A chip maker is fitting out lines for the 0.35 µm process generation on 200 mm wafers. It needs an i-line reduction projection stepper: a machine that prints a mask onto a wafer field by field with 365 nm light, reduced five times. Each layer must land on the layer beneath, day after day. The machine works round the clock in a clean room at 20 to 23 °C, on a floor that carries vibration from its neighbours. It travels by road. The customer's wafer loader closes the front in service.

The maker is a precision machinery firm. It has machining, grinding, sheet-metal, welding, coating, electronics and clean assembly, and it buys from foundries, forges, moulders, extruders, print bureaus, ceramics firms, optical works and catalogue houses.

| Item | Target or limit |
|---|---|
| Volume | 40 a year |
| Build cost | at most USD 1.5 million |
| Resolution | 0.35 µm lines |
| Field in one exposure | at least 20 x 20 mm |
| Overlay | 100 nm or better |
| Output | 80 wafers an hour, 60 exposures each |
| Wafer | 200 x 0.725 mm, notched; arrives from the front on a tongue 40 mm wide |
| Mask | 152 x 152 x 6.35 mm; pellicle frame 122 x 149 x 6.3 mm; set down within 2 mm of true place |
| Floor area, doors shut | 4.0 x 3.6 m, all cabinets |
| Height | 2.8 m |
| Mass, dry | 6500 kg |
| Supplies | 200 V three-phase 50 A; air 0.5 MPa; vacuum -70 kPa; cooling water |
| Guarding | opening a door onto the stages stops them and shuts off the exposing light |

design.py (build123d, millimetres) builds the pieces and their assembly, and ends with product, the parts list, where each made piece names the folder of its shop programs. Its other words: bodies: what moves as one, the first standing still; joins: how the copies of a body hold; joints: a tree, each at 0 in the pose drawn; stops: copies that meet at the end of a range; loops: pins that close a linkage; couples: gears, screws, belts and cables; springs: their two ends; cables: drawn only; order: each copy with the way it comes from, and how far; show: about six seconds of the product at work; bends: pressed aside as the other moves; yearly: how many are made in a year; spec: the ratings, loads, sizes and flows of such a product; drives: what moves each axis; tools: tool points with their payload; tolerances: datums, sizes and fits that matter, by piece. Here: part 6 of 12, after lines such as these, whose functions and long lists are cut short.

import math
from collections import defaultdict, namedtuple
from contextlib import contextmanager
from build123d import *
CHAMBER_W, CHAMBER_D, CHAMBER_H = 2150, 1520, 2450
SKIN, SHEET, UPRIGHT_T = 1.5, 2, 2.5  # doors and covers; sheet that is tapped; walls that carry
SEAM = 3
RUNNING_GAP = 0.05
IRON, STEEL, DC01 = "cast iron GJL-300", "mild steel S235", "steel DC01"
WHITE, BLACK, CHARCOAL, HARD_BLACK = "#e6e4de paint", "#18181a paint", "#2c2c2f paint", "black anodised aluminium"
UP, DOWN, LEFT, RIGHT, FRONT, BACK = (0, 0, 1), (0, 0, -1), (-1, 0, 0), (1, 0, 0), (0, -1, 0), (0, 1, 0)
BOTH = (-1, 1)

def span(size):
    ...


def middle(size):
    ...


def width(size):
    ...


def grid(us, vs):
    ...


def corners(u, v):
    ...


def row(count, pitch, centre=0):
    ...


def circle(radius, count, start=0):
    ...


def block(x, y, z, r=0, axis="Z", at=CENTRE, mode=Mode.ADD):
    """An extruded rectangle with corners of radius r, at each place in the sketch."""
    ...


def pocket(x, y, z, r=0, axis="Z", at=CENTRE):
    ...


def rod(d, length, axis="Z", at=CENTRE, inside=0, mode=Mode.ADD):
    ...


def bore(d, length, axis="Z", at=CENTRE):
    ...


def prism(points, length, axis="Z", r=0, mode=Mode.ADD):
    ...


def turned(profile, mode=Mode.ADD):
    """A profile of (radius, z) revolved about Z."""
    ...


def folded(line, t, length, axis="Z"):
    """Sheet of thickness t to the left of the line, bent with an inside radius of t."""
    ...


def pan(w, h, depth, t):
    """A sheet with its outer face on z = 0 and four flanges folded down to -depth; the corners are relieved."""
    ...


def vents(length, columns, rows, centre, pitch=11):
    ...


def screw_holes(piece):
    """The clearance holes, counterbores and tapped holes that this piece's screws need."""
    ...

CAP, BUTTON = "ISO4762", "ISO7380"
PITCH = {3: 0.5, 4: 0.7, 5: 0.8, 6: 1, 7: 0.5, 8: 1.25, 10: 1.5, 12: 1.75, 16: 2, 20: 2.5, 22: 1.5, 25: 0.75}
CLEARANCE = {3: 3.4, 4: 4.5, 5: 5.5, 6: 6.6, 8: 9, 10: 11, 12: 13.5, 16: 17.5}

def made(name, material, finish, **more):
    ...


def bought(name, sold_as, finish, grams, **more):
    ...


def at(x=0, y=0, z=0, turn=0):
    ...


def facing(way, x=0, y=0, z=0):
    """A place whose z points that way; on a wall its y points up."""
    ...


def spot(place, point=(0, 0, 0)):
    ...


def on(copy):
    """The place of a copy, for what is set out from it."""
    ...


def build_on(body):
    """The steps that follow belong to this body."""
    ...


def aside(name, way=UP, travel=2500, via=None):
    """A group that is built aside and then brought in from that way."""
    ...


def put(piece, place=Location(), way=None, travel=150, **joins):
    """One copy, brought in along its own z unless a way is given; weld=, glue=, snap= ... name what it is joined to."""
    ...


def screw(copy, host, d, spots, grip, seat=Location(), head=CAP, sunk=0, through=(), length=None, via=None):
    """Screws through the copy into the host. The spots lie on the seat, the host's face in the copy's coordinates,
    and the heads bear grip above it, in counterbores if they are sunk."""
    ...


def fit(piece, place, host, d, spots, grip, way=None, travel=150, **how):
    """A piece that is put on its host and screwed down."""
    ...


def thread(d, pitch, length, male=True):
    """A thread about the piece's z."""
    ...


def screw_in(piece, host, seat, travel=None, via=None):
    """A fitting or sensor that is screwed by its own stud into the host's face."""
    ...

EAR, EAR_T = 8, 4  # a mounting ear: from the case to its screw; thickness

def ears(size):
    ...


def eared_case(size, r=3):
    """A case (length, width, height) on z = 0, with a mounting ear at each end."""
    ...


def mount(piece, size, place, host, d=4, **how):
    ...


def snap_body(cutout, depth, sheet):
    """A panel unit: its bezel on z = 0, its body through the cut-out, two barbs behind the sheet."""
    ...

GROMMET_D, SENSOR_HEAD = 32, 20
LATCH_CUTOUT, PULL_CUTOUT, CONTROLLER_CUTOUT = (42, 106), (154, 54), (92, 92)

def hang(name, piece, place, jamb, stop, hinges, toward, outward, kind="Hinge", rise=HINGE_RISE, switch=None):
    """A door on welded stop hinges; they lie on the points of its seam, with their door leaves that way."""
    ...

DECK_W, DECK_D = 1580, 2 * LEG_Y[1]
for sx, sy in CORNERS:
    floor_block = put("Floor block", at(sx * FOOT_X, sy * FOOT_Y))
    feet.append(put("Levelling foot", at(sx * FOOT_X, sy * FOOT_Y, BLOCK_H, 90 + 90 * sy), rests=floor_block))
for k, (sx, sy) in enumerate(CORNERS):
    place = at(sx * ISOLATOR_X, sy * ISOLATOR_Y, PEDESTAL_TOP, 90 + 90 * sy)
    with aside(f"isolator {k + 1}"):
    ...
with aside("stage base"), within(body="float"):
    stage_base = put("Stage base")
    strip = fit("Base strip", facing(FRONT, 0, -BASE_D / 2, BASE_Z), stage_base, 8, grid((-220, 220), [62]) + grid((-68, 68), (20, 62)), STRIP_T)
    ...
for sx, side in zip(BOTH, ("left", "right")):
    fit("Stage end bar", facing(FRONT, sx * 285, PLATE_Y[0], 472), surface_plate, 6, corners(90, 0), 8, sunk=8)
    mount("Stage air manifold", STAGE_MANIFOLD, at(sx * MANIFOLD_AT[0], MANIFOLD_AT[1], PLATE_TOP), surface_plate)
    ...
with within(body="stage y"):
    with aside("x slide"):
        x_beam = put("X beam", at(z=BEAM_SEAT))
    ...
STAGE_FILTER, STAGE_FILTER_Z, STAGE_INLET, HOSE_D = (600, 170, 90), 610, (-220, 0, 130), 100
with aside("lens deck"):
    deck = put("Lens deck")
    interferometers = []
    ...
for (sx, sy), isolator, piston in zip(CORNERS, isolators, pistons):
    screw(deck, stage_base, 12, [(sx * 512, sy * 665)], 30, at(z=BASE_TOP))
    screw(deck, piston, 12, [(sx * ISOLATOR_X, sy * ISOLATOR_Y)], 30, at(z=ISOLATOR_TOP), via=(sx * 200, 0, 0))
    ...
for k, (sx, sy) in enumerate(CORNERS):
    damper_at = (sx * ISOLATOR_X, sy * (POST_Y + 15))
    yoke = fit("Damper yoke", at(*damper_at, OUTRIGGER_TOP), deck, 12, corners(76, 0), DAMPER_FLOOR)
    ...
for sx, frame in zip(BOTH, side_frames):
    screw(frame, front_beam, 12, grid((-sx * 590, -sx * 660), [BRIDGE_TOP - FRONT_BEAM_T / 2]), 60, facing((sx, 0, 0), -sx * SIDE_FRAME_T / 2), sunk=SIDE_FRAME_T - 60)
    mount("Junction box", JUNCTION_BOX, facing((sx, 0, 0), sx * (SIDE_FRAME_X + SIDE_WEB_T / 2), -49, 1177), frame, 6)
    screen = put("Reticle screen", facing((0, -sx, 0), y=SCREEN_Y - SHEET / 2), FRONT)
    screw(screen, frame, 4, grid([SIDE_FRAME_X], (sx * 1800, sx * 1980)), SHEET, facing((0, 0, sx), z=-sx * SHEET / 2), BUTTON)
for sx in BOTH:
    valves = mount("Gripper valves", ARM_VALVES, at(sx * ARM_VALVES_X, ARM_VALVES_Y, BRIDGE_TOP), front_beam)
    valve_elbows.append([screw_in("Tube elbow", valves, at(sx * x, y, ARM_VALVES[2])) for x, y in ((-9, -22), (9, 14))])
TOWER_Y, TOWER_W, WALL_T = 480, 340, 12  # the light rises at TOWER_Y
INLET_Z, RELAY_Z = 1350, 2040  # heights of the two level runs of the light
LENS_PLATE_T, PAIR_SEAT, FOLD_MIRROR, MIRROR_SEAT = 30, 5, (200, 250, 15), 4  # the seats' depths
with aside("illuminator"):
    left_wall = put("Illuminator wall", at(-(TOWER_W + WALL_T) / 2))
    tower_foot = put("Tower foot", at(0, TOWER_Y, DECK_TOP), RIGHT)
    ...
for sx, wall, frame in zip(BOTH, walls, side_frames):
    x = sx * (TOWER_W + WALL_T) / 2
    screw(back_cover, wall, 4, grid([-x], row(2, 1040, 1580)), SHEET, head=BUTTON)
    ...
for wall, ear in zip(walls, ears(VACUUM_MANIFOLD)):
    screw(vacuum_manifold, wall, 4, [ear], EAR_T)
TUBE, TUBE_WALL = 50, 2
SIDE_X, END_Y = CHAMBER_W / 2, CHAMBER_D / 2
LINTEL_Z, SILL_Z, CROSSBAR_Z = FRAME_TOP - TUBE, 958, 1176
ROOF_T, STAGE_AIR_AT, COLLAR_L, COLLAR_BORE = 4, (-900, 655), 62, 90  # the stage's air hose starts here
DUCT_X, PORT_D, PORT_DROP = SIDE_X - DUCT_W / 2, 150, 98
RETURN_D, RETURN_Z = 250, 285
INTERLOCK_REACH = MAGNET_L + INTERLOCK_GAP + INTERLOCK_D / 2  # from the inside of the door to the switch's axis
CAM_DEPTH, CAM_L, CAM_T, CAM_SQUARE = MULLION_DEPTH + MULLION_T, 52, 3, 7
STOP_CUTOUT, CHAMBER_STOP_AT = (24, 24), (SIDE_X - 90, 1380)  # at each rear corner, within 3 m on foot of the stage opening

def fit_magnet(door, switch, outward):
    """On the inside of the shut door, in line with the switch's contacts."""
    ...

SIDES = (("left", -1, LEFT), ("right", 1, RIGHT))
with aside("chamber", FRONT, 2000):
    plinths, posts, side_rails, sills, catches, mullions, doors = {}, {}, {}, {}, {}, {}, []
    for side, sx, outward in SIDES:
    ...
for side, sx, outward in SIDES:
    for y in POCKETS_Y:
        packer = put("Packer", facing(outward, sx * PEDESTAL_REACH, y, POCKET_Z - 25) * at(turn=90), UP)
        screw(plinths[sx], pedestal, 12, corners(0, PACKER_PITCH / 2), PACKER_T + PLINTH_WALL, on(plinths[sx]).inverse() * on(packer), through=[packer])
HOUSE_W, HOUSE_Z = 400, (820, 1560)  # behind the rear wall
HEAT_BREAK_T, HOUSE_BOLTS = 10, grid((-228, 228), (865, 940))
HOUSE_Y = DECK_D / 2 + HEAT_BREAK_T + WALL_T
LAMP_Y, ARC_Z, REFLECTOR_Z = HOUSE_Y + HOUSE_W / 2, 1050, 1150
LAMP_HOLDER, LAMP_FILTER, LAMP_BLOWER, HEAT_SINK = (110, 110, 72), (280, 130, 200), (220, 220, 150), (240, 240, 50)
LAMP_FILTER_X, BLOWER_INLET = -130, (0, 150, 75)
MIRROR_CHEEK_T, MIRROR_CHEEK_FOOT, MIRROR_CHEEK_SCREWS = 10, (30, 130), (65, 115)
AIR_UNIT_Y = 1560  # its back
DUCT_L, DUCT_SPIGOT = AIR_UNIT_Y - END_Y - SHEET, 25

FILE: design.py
@bought("Lamp blower", "exhaust blower 200 V 90 W, 5 m3/min, two 100 mm spigots", "aluminium", 3500)
def make_lamp_blower():
    # Hangs in the air conditioner's bay, off the floating body; it draws on the lamp house by a hose and blows by another through the roof
    with BuildPart() as p:
        block(*LAMP_BLOWER[:2], (0, LAMP_BLOWER[2]), r=30)
        block(LAMP_BLOWER[0] + 4 * EAR, LAMP_BLOWER[1] - 60, (0, EAR_T))
        rod(HOSE_D, (LAMP_BLOWER[0] / 2, BLOWER_INLET[1]), "X", [BLOWER_INLET[::2]], inside=HOSE_D - 4)
        rod(HOSE_D, (LAMP_BLOWER[1] / 2, BLOWER_INLET[1]), "Y", [BLOWER_INLET[::2]], inside=HOSE_D - 4)
        screw_holes("Lamp blower")
    return p.part


@made("Lamp house cover", DC01, BLACK)
def make_lamp_house_cover():
    # Two of them are butt-welded, as the brake can't fold both sides; they come off to reach the lamp's upper lead
    with BuildPart() as p:
        folded([(-HOUSE_W / 2, -HOUSE_W / 2), (-HOUSE_W / 2, HOUSE_W / 2), (0, HOUSE_W / 2)], SKIN, width(HOUSE_Z))
        screw_holes("Lamp house cover")
    return p.part


@bought("Supply duct", "flanged round duct 150 with lip-sealed spigot", "zinc steel", 2600)
def make_supply_duct():
    # From the air conditioner to the plenum
    with BuildPart() as p:
        flanged_duct(PORT_D, DUCT_L + SHEET + 3)
        screw_holes("Supply duct")
    return p.part


@bought("Return duct", "flanged round duct 250 with lip-sealed spigot", "zinc steel", 4400)
def make_return_duct():
    # From the chamber back to the cooler
    with BuildPart() as p:
        flanged_duct(RETURN_D, DUCT_L)
        screw_holes("Return duct")
    return p.part


def flanged_duct(d, length):
    """Screwed to the chamber; the air conditioner is pushed onto its spigot, up to the far flange."""
    rod(d + 2, (0, length + DUCT_SPIGOT), inside=d)
    for z in (0, length - SHEET):
        rod(d + 36, (z, z + SHEET), inside=d)


def duct_screws(d, count=3, start=0):
    return circle(d / 2 + 11, count, start)


build_on("float")
heat_break = put("Heat break", facing(BACK, y=DECK_D / 2))
with aside("lamp house", BACK):
    house_plate = put("Lamp house plate", on(heat_break) * at(z=HEAT_BREAK_T))
    put("Lens window", on(house_plate) * at(y=INLET_Z), FRONT, glue=house_plate)
    house_shelves = []
    for name, z in (("Lamp house floor", HOUSE_Z[0]), ("Reflector shelf", REFLECTOR_Z - WALL_T), ("Lamp house roof", HOUSE_Z[1] - WALL_T)):
        house_shelves.append(put(name, at(0, LAMP_Y, z), BACK, 500))
        screw(house_plate, house_shelves[-1], 5, grid(row(2, 340), [-z - WALL_T / 2]), 6, facing(DOWN, z=WALL_T), sunk=WALL_T - 6)
        if name == "Reflector shelf":
            fit("Elliptical reflector", at(0, LAMP_Y, ARC_Z), house_shelves[1], 4, circle(166, 3, 90), EAR_T, seat=at(z=REFLECTOR_Z - ARC_Z))
    with aside("cold mirror", BACK, 500):
        cheek_x = (FOLD_MIRROR[0] - MIRROR_CHEEK_T) / 2
        cheeks = [put("Mirror cheek", facing(BACK, sx * cheek_x, HOUSE_Y, INLET_Z)) for sx in BOTH]
        put("Fold mirror", Plane((0, LAMP_Y, INLET_Z), RIGHT, (0, -1, -1)).location, RIGHT, 250, glue=cheeks)
    for sx, cheek in zip(BOTH, cheeks):
        screw(house_plate, cheek, 5, grid([-sx * cheek_x], [-INLET_Z - z for z in MIRROR_CHEEK_SCREWS]), WALL_T, facing(DOWN, z=WALL_T))
    mount("Heat sink", HEAT_SINK, on(house_shelves[2]) * facing(DOWN), house_shelves[2], way=BACK, travel=500)
    put("Hose collar", on(house_shelves[2]), glue=house_shelves[2])
    mount("Lamp filter", LAMP_FILTER, on(house_shelves[0]) * at(LAMP_FILTER_X, turn=90) * facing(DOWN), house_shelves[0])
    lamp_interlock = screw_in("Door interlock", house_shelves[0], at(-30, HOUSE_W / 2 - INTERLOCK_REACH, WALL_T))
    with aside("lamp house cover", BACK, 500):
        halves = [put("Lamp house cover", at(0, LAMP_Y, middle(HOUSE_Z)))]
        halves.append(put("Lamp house cover", on(halves[0]) * Rot(Y=180), RIGHT, weld=halves[0]))
        fit_magnet(halves[0], lamp_interlock, BACK)
    for sx, half in zip(BOTH, halves):
        for plate, z in ((house_shelves[0], HOUSE_Z[0] + WALL_T / 2), (house_shelves[2], HOUSE_Z[1] - WALL_T / 2)):
            screw(half, plate, 4, [(-sx * 150, z)], SKIN, on(half).inverse() * facing(BACK, y=LAMP_Y + HOUSE_W / 2), BUTTON)
screw(house_plate, deck, 12, HOUSE_BOLTS, HEAT_BREAK_T + WALL_T, at(z=-HEAT_BREAK_T), through=[heat_break])
build_on("frame")
rear_panels = []
for _, sx, outward in SIDES:
    rear_panels.append(put("Rear panel", facing((0, -sx, 0), y=END_Y + SHEET / 2), outward, 1200))
    rear_seat = on(rear_panels[-1]).inverse() * facing(BACK, y=END_Y)
    screw(rear_panels[-1], posts[sx, 1], 4, grid([-sx * (SIDE_X - TUBE / 2)], row(3, 870, 1240)), SHEET, rear_seat, BUTTON)
    screw(rear_panels[-1], rear_rail, 4, grid((-sx * 100, -sx * 600), [LINTEL_Z + TUBE / 2]), SHEET, rear_seat, BUTTON)
    put("Stop button", facing(BACK, sx * CHAMBER_STOP_AT[0], END_Y + SHEET, CHAMBER_STOP_AT[1]), snap=rear_panels[-1])
chamber_sensor = screw_in("Temperature sensor", rear_panels[1], rear_seat * at(-700, 1800, SHEET), 310)
supply_duct = put("Supply duct", facing(BACK, 0, END_Y - 3, CHAMBER_H - PORT_DROP))
for point in duct_screws(PORT_D):
    screw(supply_duct, plenum, 4, [point], SHEET, head=BUTTON)
return_duct = put("Return duct", facing(BACK, 0, END_Y + SHEET, RETURN_Z))
for sx, panel in zip(BOTH, rear_panels):
    screw(return_duct, panel, 4, [point for point in duct_screws(RETURN_D, 4, 45) if point[0] * sx < 0], SHEET, head=BUTTON)
build_on("float")
lamp = put("Mercury lamp", at(0, LAMP_Y, HOUSE_Z[0], 90), DOWN, 400)
screw(lamp, house_shelves[0], 4, ears(LAMP_HOLDER), EAR_T, facing(DOWN))
build_on("frame")


# ---------------------------------------------------------------- air conditioner
# A cabinet's own frame: x across its front from the left, y from the front inward, z up.

AIR_W, AIR_D, AIR_H = 1900, 700, CHAMBER_H
AIR_Z, AIR_FLOOR, AIR_FLOOR_T, AIR_FLANGE = 110, 150, 3, 30
BAY_X, BAY_Z = (150, 1235), (770, 2180)  # the bay for the lamp's supply and exhaust
SHAFT_X = (BAY_X[1] + UPRIGHT_T, AIR_W - SHEET - UPRIGHT_T)
CABINET_DOOR_T, SWITCH_BOX_D = 20, 150
SHAFT_MID, SHAFT_Y = middle(SHAFT_X), (SWITCH_BOX_D, AIR_D - SHEET)
AIR_UNIT = at(SHAFT_MID, AIR_UNIT_Y + AIR_D, 0, 180)
BAY_DOOR = (width(BAY_X) / 2 - 4, width(BAY_Z) - 6)
BAY_PULL, BAY_WINDOW = (50 - BAY_DOOR[0] / 2, 0), (-90, -265)
EXHAUST_D, EXHAUST_Z, LAMP_BLOWER_Y = 210, 1828, 400
EXHAUST_AT = (BAY_X[1] - BLOWER_INLET[2], LAMP_BLOWER_Y)  # in the roof: here the lamp's air goes to the factory's 100 mm exhaust duct
BAY_MIDDLE = middle((AIR_FLANGE + SHEET, BAY_X[1]))
SWITCH_Z, SWITCH_DOOR_X, STOP_DOOR_X = (790, 1980), (1275, 1745), (1750, 1864)
BREAKER_Z, BREAKER_DOOR_X = (240, 755), (1268, 1625)
BREAKER_LATCH, BREAKER_WINDOW, BREAKER_OPENING = (0, 190), (100, 5), (86, 156)
BREAKER_NOSE, BREAKER_POLES, BREAKER_LEAD_Z = (100, 86), row(3, 35), 46  # length and height; across; where the leads enter
SWITCH_LATCH, LATCH_KEEPER_T, STOP_DOOR_LIP = (width(SWITCH_DOOR_X) / 2 - 36, 0), 10, 14
STOP_AT, PILOT_AT, ALARMS_AT, RESET_AT = (5, -5), (5, 65), (0, -510), (0, -555)
AIR_CONTROLLERS = grid([1720], row(3, 112, 578))
HATCHES_Z = {"Lower": (501, 925), "Middle": (928, 1595), "Upper": (1598, 2446)}  # over their covers; the upper hatch has two
SIDE_COVER_Y, HATCH_RIM = (150, AIR_D - 8), 45
SWITCH_BOX_Z = (SWITCH_Z[0], AIR_H - SHEET)
SKIN_SEAM, SKIN_LAP = (1680, 2005), 32  # corner between the two top skins; they lie so far on the frame behind them
TOP_SKINS_X, TOP_SKINS_Z = {"Top": (BAY_X[1], SKIN_SEAM[0]), "Vented": (SKIN_SEAM[0] + 2, AIR_W)}, (SKIN_SEAM[1], AIR_H)
BAY_HINGE_INSET = 75
NICHE_X, NICHE_Z, NICHE_D = (675, BAY_X[1]), (335, 600), 420
CABLE_WINDOW = ((90, 200), (155, 255))
SHELVES_Z, SHAFT_SHELF_T = (900, 1660), 3  # under cooler and blower
COOLER, HEATER_H, BLOWER, CHEMICAL_FILTER = (540, 440, 160), 90, (540, 440, 60), (540, 380, 150)
BLOWER_BOLTS, BLOWER_STRUTS = corners(150, 205), corners(180, 170)
COOLER_PORTS = grid([-235], (-20, 70, 160))  # drain, suction and liquid
FRESH_AIR_AT = (320, 668)  # y and z of the inlet that keeps the chamber above room pressure
CONDENSER, LAMP_SUPPLY = (380, 130, 200), (400, 330, 130)
COMPRESSOR_FEET, COMPRESSOR_FOOT_H, LEAK_RIM_H, LEAK_SENSOR_H = circle(105, 3), 21, 10, 12
DISCHARGE, SUCTION, COMPRESSOR_LEAD = (0, 0, 400), (0, 125, 350), (0, -115, 260)
PORT_STUD, STUB_H = thread(22, PITCH[22], (0, -12)), 25  # ISO 6149 port M22 x 1.5
EXCHANGER_PORTS = [(*point, CONDENSER[2] + STUB_H) for point in corners(155, 30)]
EXPANSION_VALVE_L, WATER_VALVE_L, SOLENOID_LEAD = 130, 80, (55, 0, 36)
# The switchgear. The rail is a top hat TH 35-7.5, IEC 60715.
RAIL_W, RAIL_H, RAIL_T, RAIL_L, NOSE_H, POLE = 35, 7.5, 1, 376, 45, 17.5
SWITCH_FACE, SWITCH_ROW_X = SWITCH_BOX_D - SHEET, 1476
WIRE_DUCT, CROSS_DUCT_L, SIDE_DUCT_Z = (40, 60), 380, (965, 1960)
CROSS_DUCTS_Z, SIDE_DUCTS_X = (985, 1197, 1626, 1781), row(2, CROSS_DUCT_L + WIRE_DUCT[0] + 2, SWITCH_ROW_X)
PLC, RELAYS, TERMINALS, MAIN_BREAKER = (320, 100, 75), (340, 64, 30), (380, 60, 45), (105, 165, 68)
PLC_Z, RELAYS_Z, BREAKERS_Z, CONTACTORS_Z, TERMINALS_Z = 1881, 1700, 1540, 1110, 905
PROTECTORS = {"Long": (19, (SWITCH_ROW_X, 1392)), "Short": (13, (1422, 1272))}  # poles, place
BREAKER_RAIL = [*grid(["Branch breaker"], row(3, 66, -73)), ("Phase monitor", 50), *grid(["Timer"], row(2, 46, 127))]
CONTACTOR_RAIL = [*grid(["Motor starter"], row(3, 44, -113)), *grid(["Contactor"], row(3, 44, 19)), *grid(["Timer"], row(2, 46, 132))]
GUARD_Z, GUARD_RISE, GUARD_T = (1219, 1604), 62, 2
COVER_GRIP = 7  # from the top of a terminal block to the groove for its cover
MAIN_BREAKER_AT = (middle(BREAKER_DOOR_X) + BREAKER_WINDOW[0], middle(BREAKER_Z))
GLAND_X, GLAND_Z = 1810, 1150  # leads leave the switch box here
PARTITION_PORTS = [*grid((460, 530, 600), [480]), (260, GLAND_Z)]  # y and z; drain and leads, suction, liquid, lamp supply
BOX_PORTS, BOX_PORT_D = grid((SHAFT_MID - 50, SHAFT_MID + 150), [90]), 60  # through the floor and the ends of both boxes
MAINS_PORT, SHELF_PORT, COOLER_SENSOR_AT = (300, 150), (GLAND_X, 184), (1770, 1220)

BAY_BACK_PORT = (480, 850)  # leads to the lamp house
BLOWER_DRIVE = "plug fan on rubber mounts with induction motor 200 V 750 W, 15 m3/min"


@bought("Cabinet foot", "levelling foot M16 with weld-on boss and anchor plate", "zinc steel", 900, material=STEEL)
def make_cabinet_foot():
    # Under each corner of the air conditioner; its plate takes two M12 floor anchors.
    with BuildPart() as p:
        block(90, 130, (0, 6), r=8)
        bore(CLEARANCE[12], (0, 6), at=corners(0, 52))
        turned([(0, 6), (30, 6), (12, 22), (8, 22), (8, 110), (22, 110), (22, AIR_FLOOR - AIR_FLOOR_T), (0, AIR_FLOOR - AIR_FLOOR_T)])
    return p.part


@made("Air unit floor", DC01, WHITE)
def make_air_unit_floor():
    # The base, flanged downward.
    with BuildPart() as p:
        pan(AIR_W, AIR_D - 2 * SHEET, AIR_FLOOR - AIR_Z, AIR_FLOOR_T)
        bore(BOX_PORT_D, 10, at=[(x - AIR_W / 2, y - AIR_D / 2) for x, y in (*BOX_PORTS, MAINS_PORT)])
        screw_holes("Air unit floor")
    return p.part


@made("Air unit leak rim", STEEL, WHITE)
def make_air_unit_leak_rim():
    # Seal-welded on the floor: it stiffens it under the compressor, and makes a tray of it under the condenser
    with BuildPart() as p:
        prism([(280, 200), (345, 200), (345, 12), (560, 12), (560, 230), (1200, 230), (1200, 688), (280, 688)], (0, LEAK_RIM_H), r=10)
        pocket((560, 1180), (250, 668), (0, LEAK_RIM_H), r=10)
        screw_holes("Air unit leak rim")
    return p.part


@bought("Leak sensor", "self-adhesive optical leak sensor 30 x 12, 24 V", "black plastic", 20)
def make_leak_sensor():
    # In each tray; it shuts the water valve and stops pump and compressor
    with BuildPart() as p:
        rod(30, (0, LEAK_SENSOR_H))
        pocket(30, 8, (0, 1))
    return p.part


def air_upright(heights=(AIR_FLOOR, AIR_H - SHEET)):
    pan(AIR_D - 2 * SHEET, width(heights), AIR_FLANGE, UPRIGHT_T)


@made("Air unit left side", DC01, WHITE)
def make_air_unit_left_side():
    # The lamp supply's warm air leaves through it.
    with BuildPart() as p:
        air_upright()
        bore(EXHAUST_D, 10, at=[(0, EXHAUST_Z - middle((AIR_FLOOR, AIR_H - SHEET)))])
        screw_holes("Air unit left side")
    return p.part


@made("Air unit right side", DC01, WHITE)
def make_air_unit_right_side():
    # Cooler, heater and filter pass through its middle hatch, the blower through the upper one.
    with BuildPart() as p:
        air_upright()
        for name, (low, high) in HATCHES_Z.items():
            heights = (low if name == "Lower" else low + HATCH_RIM, high - HATCH_RIM)
            pocket(width(SIDE_COVER_Y) - 2 * HATCH_RIM, width(heights), 10, r=5, at=[(middle(SIDE_COVER_Y) - AIR_D / 2, middle(heights) - middle((AIR_FLOOR, AIR_H - SHEET)))])
        screw_holes("Air unit right side")
    return p.part


def on_partition(y, z):
    return AIR_D / 2 - y, z - middle((AIR_FLOOR, AIR_H - SHEET))


@made("Air unit partition", DC01, WHITE)
def make_air_unit_partition():
    # Between the bay and the air shaft.
    with BuildPart() as p:
        air_upright()
        bore(GROMMET_D, 10, at=[on_partition(*port) for port in PARTITION_PORTS])
        vents(64, 2, 9, on_partition(*FRESH_AIR_AT))
        screw_holes("Air unit partition")
    return p.part


@made("Bay wall", DC01, WHITE)
def make_bay_wall():
    # With the round port that vents the bay.
    with BuildPart() as p:
        air_upright(BAY_Z)
        bore(EXHAUST_D, 10, at=[(0, EXHAUST_Z - middle(BAY_Z))])
    return p.part


@made("Bay pan", DC01, WHITE)
def make_bay_pan():
    # Floor of the bay and, turned over, its ceiling, through whose hole the exhaust hose rises.
    with BuildPart() as p:
        pan(BAY_X[1] - AIR_FLANGE - SHEET, AIR_D - 2 * SHEET, AIR_FLANGE, SHEET)
        bore(HOSE_D + 10, 10, at=[(EXHAUST_AT[0] - BAY_MIDDLE, AIR_D / 2 - EXHAUST_AT[1])])
        screw_holes("Bay pan")
    return p.part


@made("Bay door stop", STEEL, WHITE)
def make_bay_door_stop():
    # Carries the catch of both bay doors.
    with BuildPart() as p:
        block(200, 10, (0, 20))
    return p.part


@made("Shaft shelf", DC01, WHITE)
def make_shaft_shelf():
    # Closes the shaft from wall to wall under cooler and blower; its corners are filled with sealant
    with BuildPart() as p:
        pan(width(SHAFT_X), width(SHAFT_Y), AIR_FLANGE, SHAFT_SHELF_T)
        pocket(2 * AIR_FLANGE, 5 * SHAFT_SHELF_T, 2 * AIR_FLANGE, at=grid(span(width(SHAFT_X)), [width(SHAFT_Y) / 2]))
        pocket(380, 360, 10, r=10)
        bore(70, 10, at=COOLER_PORTS)
        bore(12, 10, at=[(SHELF_PORT[0] - SHAFT_MID, SHELF_PORT[1] - middle(SHAFT_Y))])
        screw_holes("Shaft shelf")
    return p.part


@made("Hose tray", DC01, WHITE)
def make_hose_tray():
    # Floor and back of the niche in which the hoses are stowed.
    with BuildPart() as p:
        folded([(NICHE_D, NICHE_Z[1]), (NICHE_D, NICHE_Z[0]), (SHEET + 2 * AIR_FLOOR_T, NICHE_Z[0]), (SHEET + 2 * AIR_FLOOR_T, AIR_FLOOR)], SHEET, NICHE_X, "X")
    return p.part


@made("Exhaust sleeve", STEEL, BLACK)
def make_exhaust_sleeve():
    # Leads the bay's air from its wall to the side.
    with BuildPart() as p:
        rod(EXHAUST_D + 9, (0, BAY_X[0] - SHEET - 2 * UPRIGHT_T), inside=EXHAUST_D + 3)
    return p.part


def box_ports(length):
    bore(BOX_PORT_D, length, "Y", [(SHAFT_MID - x, y - SWITCH_BOX_D) for x, y in BOX_PORTS])


@made("Switch box", DC01, WHITE)
def make_switch_box():
    # Mounting pan behind the switch doors; it is the front wall of the air shaft, seal-welded to the roof and round the uprights' flanges.
    half, top, t = width(SHAFT_X) / 2, width(SWITCH_BOX_Z) / 2, UPRIGHT_T
    with BuildPart() as p:
        pan(2 * half, 2 * top, SWITCH_BOX_D - CABINET_DOOR_T, SHEET)
        pocket(2 * AIR_FLANGE, 4 * t, 2 * SWITCH_BOX_D, at=grid((-half, half), [top]))
        block(AIR_FLANGE - 3 * t, (top - 3 * t, top - t), (-SHEET, 0), at=corners(half - (AIR_FLANGE + t) / 2, 0))
        box_ports((-width(SWITCH_BOX_Z), 0))
        bore(GROMMET_D, 10, at=[(SHAFT_MID - GLAND_X, GLAND_Z - middle(SWITCH_BOX_Z))])
        screw_holes("Switch box")
    return p.part


@made("Breaker box", DC01, WHITE)
def make_breaker_box():
    # Mounting pan behind the breaker door, whose cam turns up through the slot in its top
    with BuildPart() as p:
        pan(width(SHAFT_X), width(BREAKER_Z), SWITCH_BOX_D - CABINET_DOOR_T, SHEET)
        box_ports(width(BREAKER_Z))
        pocket(2 * CAM_L, (0, width(BREAKER_Z)), (0, 16), 2, "Y", [(SHAFT_MID - middle(BREAKER_DOOR_X), CAM_DEPTH - SWITCH_BOX_D)])
        bore(GROMMET_D, 10, at=[(SHAFT_MID - GLAND_X, 0)])
        screw_holes("Breaker box")
    return p.part


@made("Latch keeper", STEEL, WHITE)
def make_latch_keeper():
    # Stands on the back of the switch box; the switch door's cam turns to the right behind its nose
    nose = CAM_DEPTH - LATCH_KEEPER_T
    with BuildPart() as p:
        prism([(0, nose), (28, nose), (55, SWITCH_FACE), (0, SWITCH_FACE), (16, CAM_DEPTH + 10), (16, CAM_DEPTH), (0, CAM_DEPTH)], LATCH_KEEPER_T)
    return p.part


@made("Air unit roof", DC01, WHITE)
def make_air_unit_roof():
    # Welded on the uprights.
    with BuildPart() as p:
        block(AIR_W - 2 * SHEET, AIR_D - 2 * SHEET, (0, SHEET))
        bore(COLLAR_BORE, (0, SHEET), at=[(EXHAUST_AT[0] - AIR_W / 2, EXHAUST_AT[1] - AIR_D / 2)])
    return p.part


@made("Upper front skin", DC01, WHITE)
def make_upper_front_skin():
    # Over and beside the bay.
    with BuildPart() as p:
        prism([(0, BAY_Z[0] + 1), (BAY_X[0], BAY_Z[0] + 1), (BAY_X[0], BAY_Z[1]), (BAY_X[1] - 2, BAY_Z[1]), (BAY_X[1] - 2, AIR_H), (0, AIR_H)], (0, SHEET))
        screw_holes("Upper front skin")
    return p.part


@made("Top front skin", DC01, WHITE)
def make_top_front_skin():
    # Over the switch door; notched for the bay door's hinge.
    with BuildPart() as p:
        block(TOP_SKINS_X["Top"], TOP_SKINS_Z, (0, SHEET))
        pocket(44, 90, (0, SHEET), r=3, at=[(BAY_X[1], BAY_Z[1] - BAY_HINGE_INSET)])
        screw_holes("Top front skin")
    return p.part


@made("Vented front skin", DC01, WHITE)
def make_vented_front_skin():
    # Beside the top skin; the switch box's warm air leaves through it.
    with BuildPart() as p:
        block(TOP_SKINS_X["Vented"], TOP_SKINS_Z, (0, SHEET))
        vents(64, 2, 10, (1785, 2080))
        screw_holes("Vented front skin")
    return p.part


@made("Lower front skin", DC01, WHITE)
def make_lower_front_skin():
    # With a vent, a cable window and the hose opening.
    with BuildPart() as p:
        block((0, BAY_X[1] - 2), (AIR_Z, BAY_Z[0] - 1), (0, SHEET))
        pocket(NICHE_X, NICHE_Z, (0, SHEET))
        pocket(*CABLE_WINDOW, (0, SHEET), r=4)
        vents(40, 3, 10, (130, 432))
        screw_holes("Lower front skin")
    return p.part


@made("Switch front skin", DC01, WHITE)
def make_switch_front_skin():
    # Frames the three small doors, and the two skins above them.
    with BuildPart() as p:
        block((BAY_X[1], AIR_W), (AIR_Z, AIR_H), (0, SHEET))
        for xs in TOP_SKINS_X.values():
            pocket((xs[0] + SKIN_LAP, xs[1] - SKIN_LAP), (SKIN_SEAM[1] + 22, AIR_H - SKIN_LAP), (0, SHEET), r=5)
        for xs, zs in (((SWITCH_DOOR_X[0], STOP_DOOR_X[1]), SWITCH_Z), (BREAKER_DOOR_X, BREAKER_Z)):
            pocket(width(xs) + 2 * SEAM, width(zs) + 2 * SEAM, (0, SHEET), at=[(middle(xs), middle(zs))])
        pocket(*CONTROLLER_CUTOUT, (0, SHEET), at=AIR_CONTROLLERS)
        screw_holes("Switch front skin")
    return p.part


@made("Shaft back skin", DC01, WHITE)
def make_shaft_back_skin():
    # Takes the supply and return ducts
    with BuildPart() as p:
        block((-AIR_W, -BAY_X[1]), (AIR_Z, AIR_H), (0, SHEET))
        bore(PORT_D + 3, (0, SHEET), at=[(-SHAFT_MID, CHAMBER_H - PORT_DROP)])
        bore(RETURN_D + 3, (0, SHEET), at=[(-SHAFT_MID, RETURN_Z)])
    return p.part


@made("Bay back skin", DC01, WHITE)
def make_bay_back_skin():
    # The lamp's leads and its exhaust hose pass through it
    with BuildPart() as p:
        block((2 - BAY_X[1], 0), (AIR_Z, AIR_H), (0, SHEET))
        bore(BOX_PORT_D, (0, SHEET), at=[(-BAY_BACK_PORT[0], BAY_BACK_PORT[1])])
        bore(HOSE_D + 10, (0, SHEET), at=[(BLOWER_INLET[2] - BAY_X[1], EXHAUST_Z)])
        screw_holes("Bay back skin")
    return p.part


@made("Middle side cover", DC01, WHITE)
def make_middle_side_cover():
    # Over cooler, heater and chemical filter.
    with BuildPart() as p:
        block(width(SIDE_COVER_Y), width(HATCHES_Z["Middle"]), (0, SHEET), r=3)
        screw_holes("Middle side cover")
    return p.part


@made("Flanged side cover", DC01, WHITE)
def make_flanged_side_cover():
    # Two over the blower, whose flanges meet inside the hatch; one over the cooler's pipes, whose flange lies on the sill.
    edge, flange = width(HATCHES_Z["Upper"]) / 4, width(SIDE_COVER_Y) - 2 * HATCH_RIM - 12
    with BuildPart() as p:
        block(width(SIDE_COVER_Y), 2 * edge, (0, SHEET), r=3)
        pocket(flange + 2 * SHEET, (edge - 3 * SHEET, edge), (0, SHEET))
        folded([(edge, -18), (edge, SHEET), (edge - 10, SHEET)], SHEET, flange, "X")
        screw_holes("Flanged side cover")
    return p.part


@made("Left bay door", DC01, WHITE)
def make_left_bay_door():
    # With two vents and a sight window.
    with BuildPart() as p:
        bay_door()
        pocket(140, 160, 10, r=4, at=[BAY_WINDOW])
        bore(6, 10, at=grid([BAY_DOOR[0] / 2 - 22], (-52, 22)))
    return p.part


@made("Bay door stiffener", DC01, WHITE)
def make_bay_door_stiffener():
    # An angle down the inside of the left door.
    with BuildPart() as p:
        folded([(-20, 0), (0, 0), (0, 12)], SKIN, BAY_DOOR[1] - 60, "Y")
    return p.part


@made("Right bay door", DC01, WHITE)
def make_right_bay_door():
    # With two vents and the pull.
    with BuildPart() as p:
        bay_door()
        pocket(*LATCH_CUTOUT, 10, at=[BAY_PULL])
    return p.part


def bay_door():
    pan(*BAY_DOOR, CABINET_DOOR_T, SKIN)
    for u in (-170, 170):
        vents(64, 2, 9, (u, 115 - BAY_DOOR[1] / 2))


@made("Bay window", "acrylic", "#aab0b8 plastic")
def make_bay_window():
    # Filters ultraviolet.
    with BuildPart() as p:
        block(164, 184, (0, 3), r=4)
    return p.part


@made("Switch door", DC01, WHITE)
def make_switch_door():
    # Covers the switchgear.
    with BuildPart() as p:
        pan(width(SWITCH_DOOR_X), width(SWITCH_Z), CABINET_DOOR_T, SKIN)
        pocket(*LATCH_CUTOUT, 10, at=[SWITCH_LATCH])
    return p.part


@made("Stop door", DC01, WHITE)
def make_stop_door():
    # Narrow door with stop button, pilot lamp and alarm lamps; the switch door shuts on its lip and holds it.
    edge, lip = -width(STOP_DOOR_X) / 2, -CABINET_DOOR_T - SKIN
    with BuildPart() as p:
        pan(width(STOP_DOOR_X), width(SWITCH_Z), CABINET_DOOR_T, SKIN)
        folded([(edge, lip / 2), (edge, lip), (edge - STOP_DOOR_LIP, lip)], SKIN, width(SWITCH_Z) - 90, "Y")
        pocket(24, 24, 10, at=(STOP_AT, PILOT_AT, RESET_AT))
        pocket(90, 16, 10, at=[ALARMS_AT])
    return p.part


@made("Breaker door", DC01, WHITE)
def make_breaker_door():
    # The main breaker is worked through its opening, with the door shut.
    with BuildPart() as p:
        pan(width(BREAKER_DOOR_X), width(BREAKER_Z), CABINET_DOOR_T, SKIN)
        pocket(*LATCH_CUTOUT, 10, at=[BREAKER_LATCH])
        pocket(*BREAKER_OPENING, 10, r=3, at=[BREAKER_WINDOW])
    return p.part


@bought("Stop button", "emergency stop button, two break contacts, snap-in", "#d0261c plastic", 80, material="PC")
def make_stop_button():
    # On the air conditioner and at both rear corners of the chamber, in series: each drops the contactors and trips the main breaker.
    with BuildPart() as p:
        snap_body(STOP_CUTOUT, 40, SHEET)
        turned([(0, 2), (32, 2), (32, 22), (29, 22), (29, 6), (12, 6), (12, 16), (20, 16), (20, 24), (0, 27)])
    return p.part


@bought("Pilot lamp", "pilot lamp 24 V, snap-in", "white plastic", 20, material="PC")
def make_pilot_lamp():
    # Power on.
    with BuildPart() as p:
        snap_body((24, 24), 30, SKIN)
        rod(26, (2, 12))
    return p.part


@bought("Reset button", "push button 24 V, one make contact, snap-in", "black plastic", 25, material="PC")
def make_reset_button():
    # Clears an alarm.
    with BuildPart() as p:
        snap_body((24, 24), 30, SKIN)
        block(18, 18, (2, 9), r=2)
    return p.part


@bought("Alarm lamps", "six-window annunciator 24 V, snap-in", "#d8c030 plastic", 60, material="PC")
def make_alarm_lamps():
    # Names the fault.
    with BuildPart() as p:
        snap_body((90, 16), 30, SKIN)
        pocket(9, 9, (1, 2), at=grid(row(6, 15), [0]))
    return p.part


@bought("Cooling coil", "finned evaporator coil 4 kW with drain pan and reheater 200 V 3 kW, thermostat and thermal fuse", "aluminium", 21000)
def make_cooling_coil():
    # Cools the return air, and reheats it to the set point
    with BuildPart() as p:
        eared_case(COOLER)
        pocket(17, 360, (0, COOLER[2]), at=grid(row(19, 20), [0]))
        rod(12, 380, "X", grid(row(6, 56), [COOLER[2] / 2]))
        block(*COOLER[:2], (COOLER[2], COOLER[2] + HEATER_H), r=3)
        pocket(380, 360, (COOLER[2], COOLER[2] + HEATER_H))
        rod(22, 380, "X", grid(row(6, 56), [COOLER[2] + HEATER_H / 2]))
        rod(16, (-STUB_H, 0), at=COOLER_PORTS[:2], inside=12)
        screw_holes("Cooling coil")
    return p.part


@bought("Chemical filter", "pleated carbon filter for amines and acids, 540 x 380 x 150, with gasket", "aluminium", 9000)
def make_chemical_filter():
    # Keeps vapours from resist and optics
    with BuildPart() as p:
        eared_case(CHEMICAL_FILTER)
        pocket(16, 360, (0, CHEMICAL_FILTER[2] - 4), at=grid(row(10, 40), [0]))
        pocket(16, 360, (4, CHEMICAL_FILTER[2]), at=grid(row(9, 40), [0]))
        screw_holes("Chemical filter")
    return p.part


@bought("Blower housing", BLOWER_DRIVE, "zinc steel", 19000)
def make_blower_housing():
    # Inlet plate, rubber mounts, struts and motor of a plug fan
    with BuildPart() as p:
        block(*BLOWER[:2], (0, BLOWER[2]), r=3)
        bore(240, (0, BLOWER[2]))
        rod(40, (BLOWER[2], BLOWER[2] + 30), at=BLOWER_STRUTS)
        rod(20, (BLOWER[2], 240), at=BLOWER_STRUTS)
        block(420, 400, (240, 246), r=20)
        rod(160, (246, 440))
        bore(19.1, (240, 330))
        bore(40, (300, 330))
        screw_holes("Blower housing")
    return p.part


@bought("Blower wheel", BLOWER_DRIVE, "aluminium", 3500)
def make_blower_wheel():
    # Backward-leaning blades
    with BuildPart() as p:
        rod(340, (64, 67), inside=240)
        rod(340, (177, 180))
        for k in range(9):
            prism([spot(at(turn=40 * k), (u, v, 0))[:2] for u, v in ((122, 0), (125, 0), (150, 75), (147, 75))], (67, 177))
        rod(19, (180, 329.9))
        rod(39.9, (300.1, 329.9))
    return p.part


@bought("Compressor", "hermetic rotary compressor 200 V 1.5 kW on three sleeved rubber feet, with accumulator, pressure switch and thermal cut-out", BLACK, 28000)
def make_compressor():
    # One in the air conditioner and one in the coolant unit
    with BuildPart() as p:
        prism(circle(149, 3), (13, 17), r=22)
        rod(36, (0, COMPRESSOR_FOOT_H), at=COMPRESSOR_FEET)
        turned([(0, 17), (85, 17), (85, 330), (76, 352), (50, 368), (8, 375), (8, DISCHARGE[2]), (0, DISCHARGE[2])])
        rod(70, (120, 320), at=[SUCTION[:2]])
        rod(16, (60, SUCTION[2]), at=[SUCTION[:2]])
        rod(22, (0, SUCTION[1] + 11), "Y", [(0, 66)])
        block(30, (0, SUCTION[1]), (240, 260))
        block(70, (COMPRESSOR_LEAD[1], 0), 80, 8, "Y", [(0, COMPRESSOR_LEAD[2])])
        screw_holes("Compressor")
    return p.part


@bought("Heat exchanger", "brazed plate heat exchanger 6 kW, ports M22 x 1.5", "stainless steel", 16000)
def make_heat_exchanger():
    # Two are condensers, one cools the coolant
    with BuildPart() as p:
        eared_case((*CONDENSER[:2], 12), 15)
        block(CONDENSER[0] - 6, CONDENSER[1] - 6, (0, CONDENSER[2]), r=12)
        for z in row(9, 20, 115):
            block(*CONDENSER[:2], (z - 5, z + 5), r=15)
        rod(30, (CONDENSER[2], CONDENSER[2] + STUB_H), at=[port[:2] for port in EXCHANGER_PORTS], inside=16)
        screw_holes("Heat exchanger")
    return p.part


def port_fitting(profile, bore_d):
    """A stud M22 x 1.5 under a hexagon; the profile (radius, z) goes on from there."""
    r, end = PORT_STUD[0]["d"] / 2, PORT_STUD[0]["to"][2]
    turned([(bore_d / 2, end), (r, end), (r, 10), *profile, (bore_d / 2, profile[-1][1])])
    prism(circle(27 / math.sqrt(3), 6), (0, 10))
    if bore_d:
        bore(bore_d, (0, 10))


@bought("Expansion valve", "electronic expansion valve 6 kW with filter drier, 12 V, M22 x 1.5", "brass", 600, threads=PORT_STUD)
def make_expansion_valve():
    # On each evaporator's inlet
    with BuildPart() as p:
        port_fitting([(13, 12), (13, 46), (8, 48), (8, 54), (20, 62), (20, 110), (7, 118), (7, EXPANSION_VALVE_L)], 8)
        rod(20, (8, 30), "X", [(0, 32)])
    return p.part


@bought("Water valve", "pressure-controlled condenser water valve with 24 V shut-off solenoid, 1 MPa, M22 x 1.5", "brass", 900, threads=PORT_STUD)
def make_water_valve():
    # Holds the condensing pressure, and shuts on a leak
    with BuildPart() as p:
        port_fitting([(20, 16), (20, 56), (10, 60), (10, WATER_VALVE_L)], 14)
        rod(32, (-75, -12), "Y", [(0, 36)])
        rod(28, (12, SOLENOID_LEAD[0]), "X", [SOLENOID_LEAD[1:]])
    return p.part


@bought("Lamp supply", "mercury lamp power supply 200 V 2.5 kW, with fan", "#d9d0c0 paint", 18000)
def make_lamp_supply():
    # Lies on the floor of the bay.
    with BuildPart() as p:
        eared_case(LAMP_SUPPLY)
        block(LAMP_SUPPLY[0] + 4, LAMP_SUPPLY[1] + 4, (LAMP_SUPPLY[2] - 25, LAMP_SUPPLY[2]), r=5)
        pocket(5, (LAMP_SUPPLY[1] / 2 - 3, LAMP_SUPPLY[1]), 60, 2, "Y", grid(row(20, 12), [55]))
        screw_holes("Lamp supply")
    return p.part


@bought("Logic controller", "programmable controller with 24 V supply, 200 V 40 W, 64 points", "#c9c9c6 plastic", 900)
def make_logic_controller():
    # Runs the air conditioner; a terminal strip lies along each edge.
    with BuildPart() as p:
        eared_case(PLC)
        pocket(PLC[0], 22, (58, PLC[2]), at=corners(0, PLC[1] / 2 - 11))
        pocket(10, 16, (50, PLC[2]), at=grid(row(22, 13), span(PLC[1] - 16)))
        screw_holes("Logic controller")
    return p.part


@bought("Relay row", "relay terminal with 16 plug-in relays 24 V", "#77787c plastic", 600)
def make_relay_row():
    # Between the controller and the contactors.
    with BuildPart() as p:
        eared_case(RELAYS)
        block(16, 28, (RELAYS[2], 56), r=1, at=grid(row(16, 20), [0]))
        pocket(14, 12, (22, RELAYS[2]), at=grid(row(16, 20), span(RELAYS[1] - 12)))
        screw_holes("Relay row")
    return p.part


def barrier_block(size, ways, pitch):
    """Two screws for each way, between barriers, and the marking strip down the middle."""
    floor, points = size[2] / 2, grid(row(ways, pitch), span(size[1] - 14))
    eared_case(size, 1)
    pocket(pitch - 2, 14, (floor, size[2]), at=points)
    rod(7, (floor, floor + 3), at=points)
    pocket(1, 7, (floor + 2, floor + 3), at=points)
    pocket(size[0], 1.4, (size[2] - 10, size[2] - COVER_GRIP), at=corners(0, size[1] / 2))


@bought("Terminal row", "barrier terminal block, 24 ways, 200 V 50 A", "#3b3a3c plastic", 500)
def make_terminal_row():
    # Field wiring.
    with BuildPart() as p:
        barrier_block(TERMINALS, 24, 15)
        screw_holes("Terminal row")
    return p.part


def wire_duct(length):
    """A channel with a lid; the wires leave through slots in its walls."""
    w, h = WIRE_DUCT
    block(length, w, (0, h))
    pocket(length, w - 4, (2, h - 2))
    pocket(8, w, (12, h - 8), at=grid(row(int(length / 40) * 2 - 1, 20), [0]))


@bought("Cross duct", "self-adhesive slotted wire duct 40 x 60 x 380", "#dcdee2 plastic", 170, material="PVC")
def make_cross_duct():
    # Between the rows.
    with BuildPart() as p:
        wire_duct(CROSS_DUCT_L)
    return p.part


@bought("Side duct", "self-adhesive slotted wire duct 40 x 60 x 995", "#dcdee2 plastic", 440, material="PVC")
def make_side_duct():
    # Left and right of the rows.
    with BuildPart() as p:
        wire_duct(width(SIDE_DUCT_Z))
    return p.part


@bought("DIN rail", "top hat rail TH 35-7.5 x 376", "zinc steel", 140, material=DC01)
def make_din_rail():
    # IEC 60715.
    with BuildPart() as p:
        block(RAIL_L, RAIL_W - 8, (0, RAIL_H))
        block(RAIL_L, RAIL_W, (RAIL_H - RAIL_T, RAIL_H))
        pocket(RAIL_L, RAIL_W - 8 - 2 * RAIL_T, (RAIL_T, RAIL_H))
    return p.part


def rail_case(w, h, nose, poles):
    """A device on the rail's face, z = 0: a screw for each pole on both shoulders, and two hooks behind the rail's lips."""
    shoulder, lip, behind = 48, RAIL_W / 2, -RAIL_T - RUNNING_GAP
    block(w, h, (0, shoulder))
    block(w, NOSE_H, (0, nose))
    bore(7, (shoulder - 5, shoulder), at=grid(row(poles, w / poles), span(h - 14)))
    for side in BOTH:
        prism([(side * (lip + y), z) for y, z in ((0.1, 0), (3, 0), (3, -4), (0.5, -4), (-0.5, behind), (0.1, behind))[::side]], w, "X")


@bought("Branch breaker", "three-pole circuit breaker 200 V 30 A for DIN rail", "#b9bcbd plastic", 420, material="PA6")
def make_branch_breaker():
    # One each for air conditioner, coolant unit and control rack.
    with BuildPart() as p:
        rail_case(65, 90, 66, 3)
        prism([(-2, 66), (10, 66), (14, 78), (9, 79)], 10, "X")
    return p.part


@bought("Phase monitor", "phase failure relay 200 V for DIN rail", "#4a74b0 plastic", 160, material="PA6")
def make_phase_monitor():
    # Keeps compressor and blower from running backward.
    with BuildPart() as p:
        rail_case(45, 80, 68, 3)
        rod(9, (68, 71), at=corners(10, 0))
    return p.part


@bought("Timer", "timer relay 24 V for DIN rail", "#c4c2ba plastic", 120, material="PA6")
def make_timer():
    # Delays a restart.
    with BuildPart() as p:
        rail_case(45, 76, 70, 4)
        rod(36, (70, 74), inside=30)
        rod(24, (70, 80))
    return p.part


@bought("Contactor", "contactor 200 V 25 A, coil 24 V, for DIN rail", "#a9aeb0 plastic", 380, material="PA6")
def make_contactor():
    # Dropped by the stop button.
    with BuildPart() as p:
        rail_case(43, 80, 76, 4)
        pocket(12, 8, (73, 76))
    return p.part


@bought("Motor starter", "contactor with thermal overload relay 200 V 9 A, coil 24 V, for DIN rail", "#94989b plastic", 520, material="PA6")
def make_motor_starter():
    # The same, with an overload relay under it.
    with BuildPart() as p:
        add(make_contactor())
        block(43, (-90, -40), (4, 62))
        rod(9, (62, 65), at=grid((-10, 10), [-55]))
        bore(7, (57, 62), at=grid(row(3, 13), [-80]))
    return p.part


def protector_size(poles):
    return poles * POLE, 80, 50


def guard_posts(poles):
    return corners(poles * POLE / 2 - 6, 33)


def protector_row(poles):
    size = protector_size(poles)
    eared_case(size, 1)
    block(size[0], NOSE_H, (0, 72))
    pocket(0.8, NOSE_H, (70, 72), at=grid(row(poles - 1, POLE), [0]))
    block(9, 7, (72, 79), at=grid(row(poles, POLE), [3]))
    rod(10, (0, GUARD_RISE), at=guard_posts(poles))


@bought("Long protector row", "distribution block with 19 circuit protectors 200 V 2 to 20 A", "#cfd0d0 plastic", 2100)
def make_long_protector_row():
    # One pole for each lead of a load.
    with BuildPart() as p:
        protector_row(PROTECTORS["Long"][0])
        screw_holes("Long protector row")
    return p.part


@bought("Short protector row", "distribution block with 13 circuit protectors 200 V 2 to 20 A", "#cfd0d0 plastic", 1450)
def make_short_protector_row():
    # For the control circuits.
    with BuildPart() as p:
        protector_row(PROTECTORS["Short"][0])
        screw_holes("Short protector row")
    return p.part


@made("Finger guard", "PC V0", "#1c1a1a plastic")
def make_finger_guard():
    # Covers the terminals that stay live; only the toggles show.
    with BuildPart() as p:
        block(CROSS_DUCT_L - 2, GUARD_Z, (0, GUARD_T), r=3, at=[(SWITCH_ROW_X, 0)])
        pocket(350, NOSE_H + 3, (0, GUARD_T), r=1, at=[(SWITCH_ROW_X, BREAKERS_Z)])
        for poles, point in PROTECTORS.values():
            pocket(poles * POLE + 3, NOSE_H + 3, (0, GUARD_T), r=1, at=[point])
        screw_holes("Finger guard")
    return p.part


@bought("Main breaker", "lockable earth leakage main breaker 200 V 50 A with 24 V trip coil, IP20 terminal shrouds and through-door escutcheon", "black plastic", 1650)
def make_main_breaker():
    # Isolates the whole machine; the interlocks of the switchgear's doors trip it. Its escutcheon leads the hand from the shut door to the toggle,
    # and the leads fill the holes in its shrouds.
    length, nose = BREAKER_NOSE
    with BuildPart() as p:
        eared_case(MAIN_BREAKER)
        block(MAIN_BREAKER[0], length, (0, nose), r=3)
        for end in BOTH:
            bore(9, (end * (MAIN_BREAKER[1] / 2 - 24), end * MAIN_BREAKER[1]), "Y", grid(BREAKER_POLES, [BREAKER_LEAD_Z]))
        block(*[side + 2 * SHEET for side in BREAKER_OPENING], (nose - SHEET, SWITCH_FACE - SKIN - SEAM), r=3 + SHEET)
        pocket(*BREAKER_OPENING, (nose, SWITCH_FACE), r=3)
        block(18, 30, (nose, 104))
        screw_holes("Main breaker")
    return p.part


def wall(x=0, z=0, y=0):
    """A place on a cabinet's front, or that far behind it."""
    return facing(FRONT, x, y, z)


def cabinet_door(name, piece, xs, zs, hinge_side, jamb, stop, inset=150, switch=None):
    seam = (xs[0] - SEAM / 2, xs[1] + SEAM / 2)[hinge_side > 0]
    return hang(name, piece, wall(middle(xs), middle(zs)), jamb, stop, [(seam, 0, zs[0] + inset), (seam, 0, zs[1] - inset)], (-hinge_side, 0, 0), FRONT, switch=switch)


def fit_rail(place, host, devices):
    """The rail is spot-welded to its pan."""
    rail = put("DIN rail", place, weld=host)
    for name, x in devices:
        put(name, place * at(x, 0, RAIL_H), snap=rail)
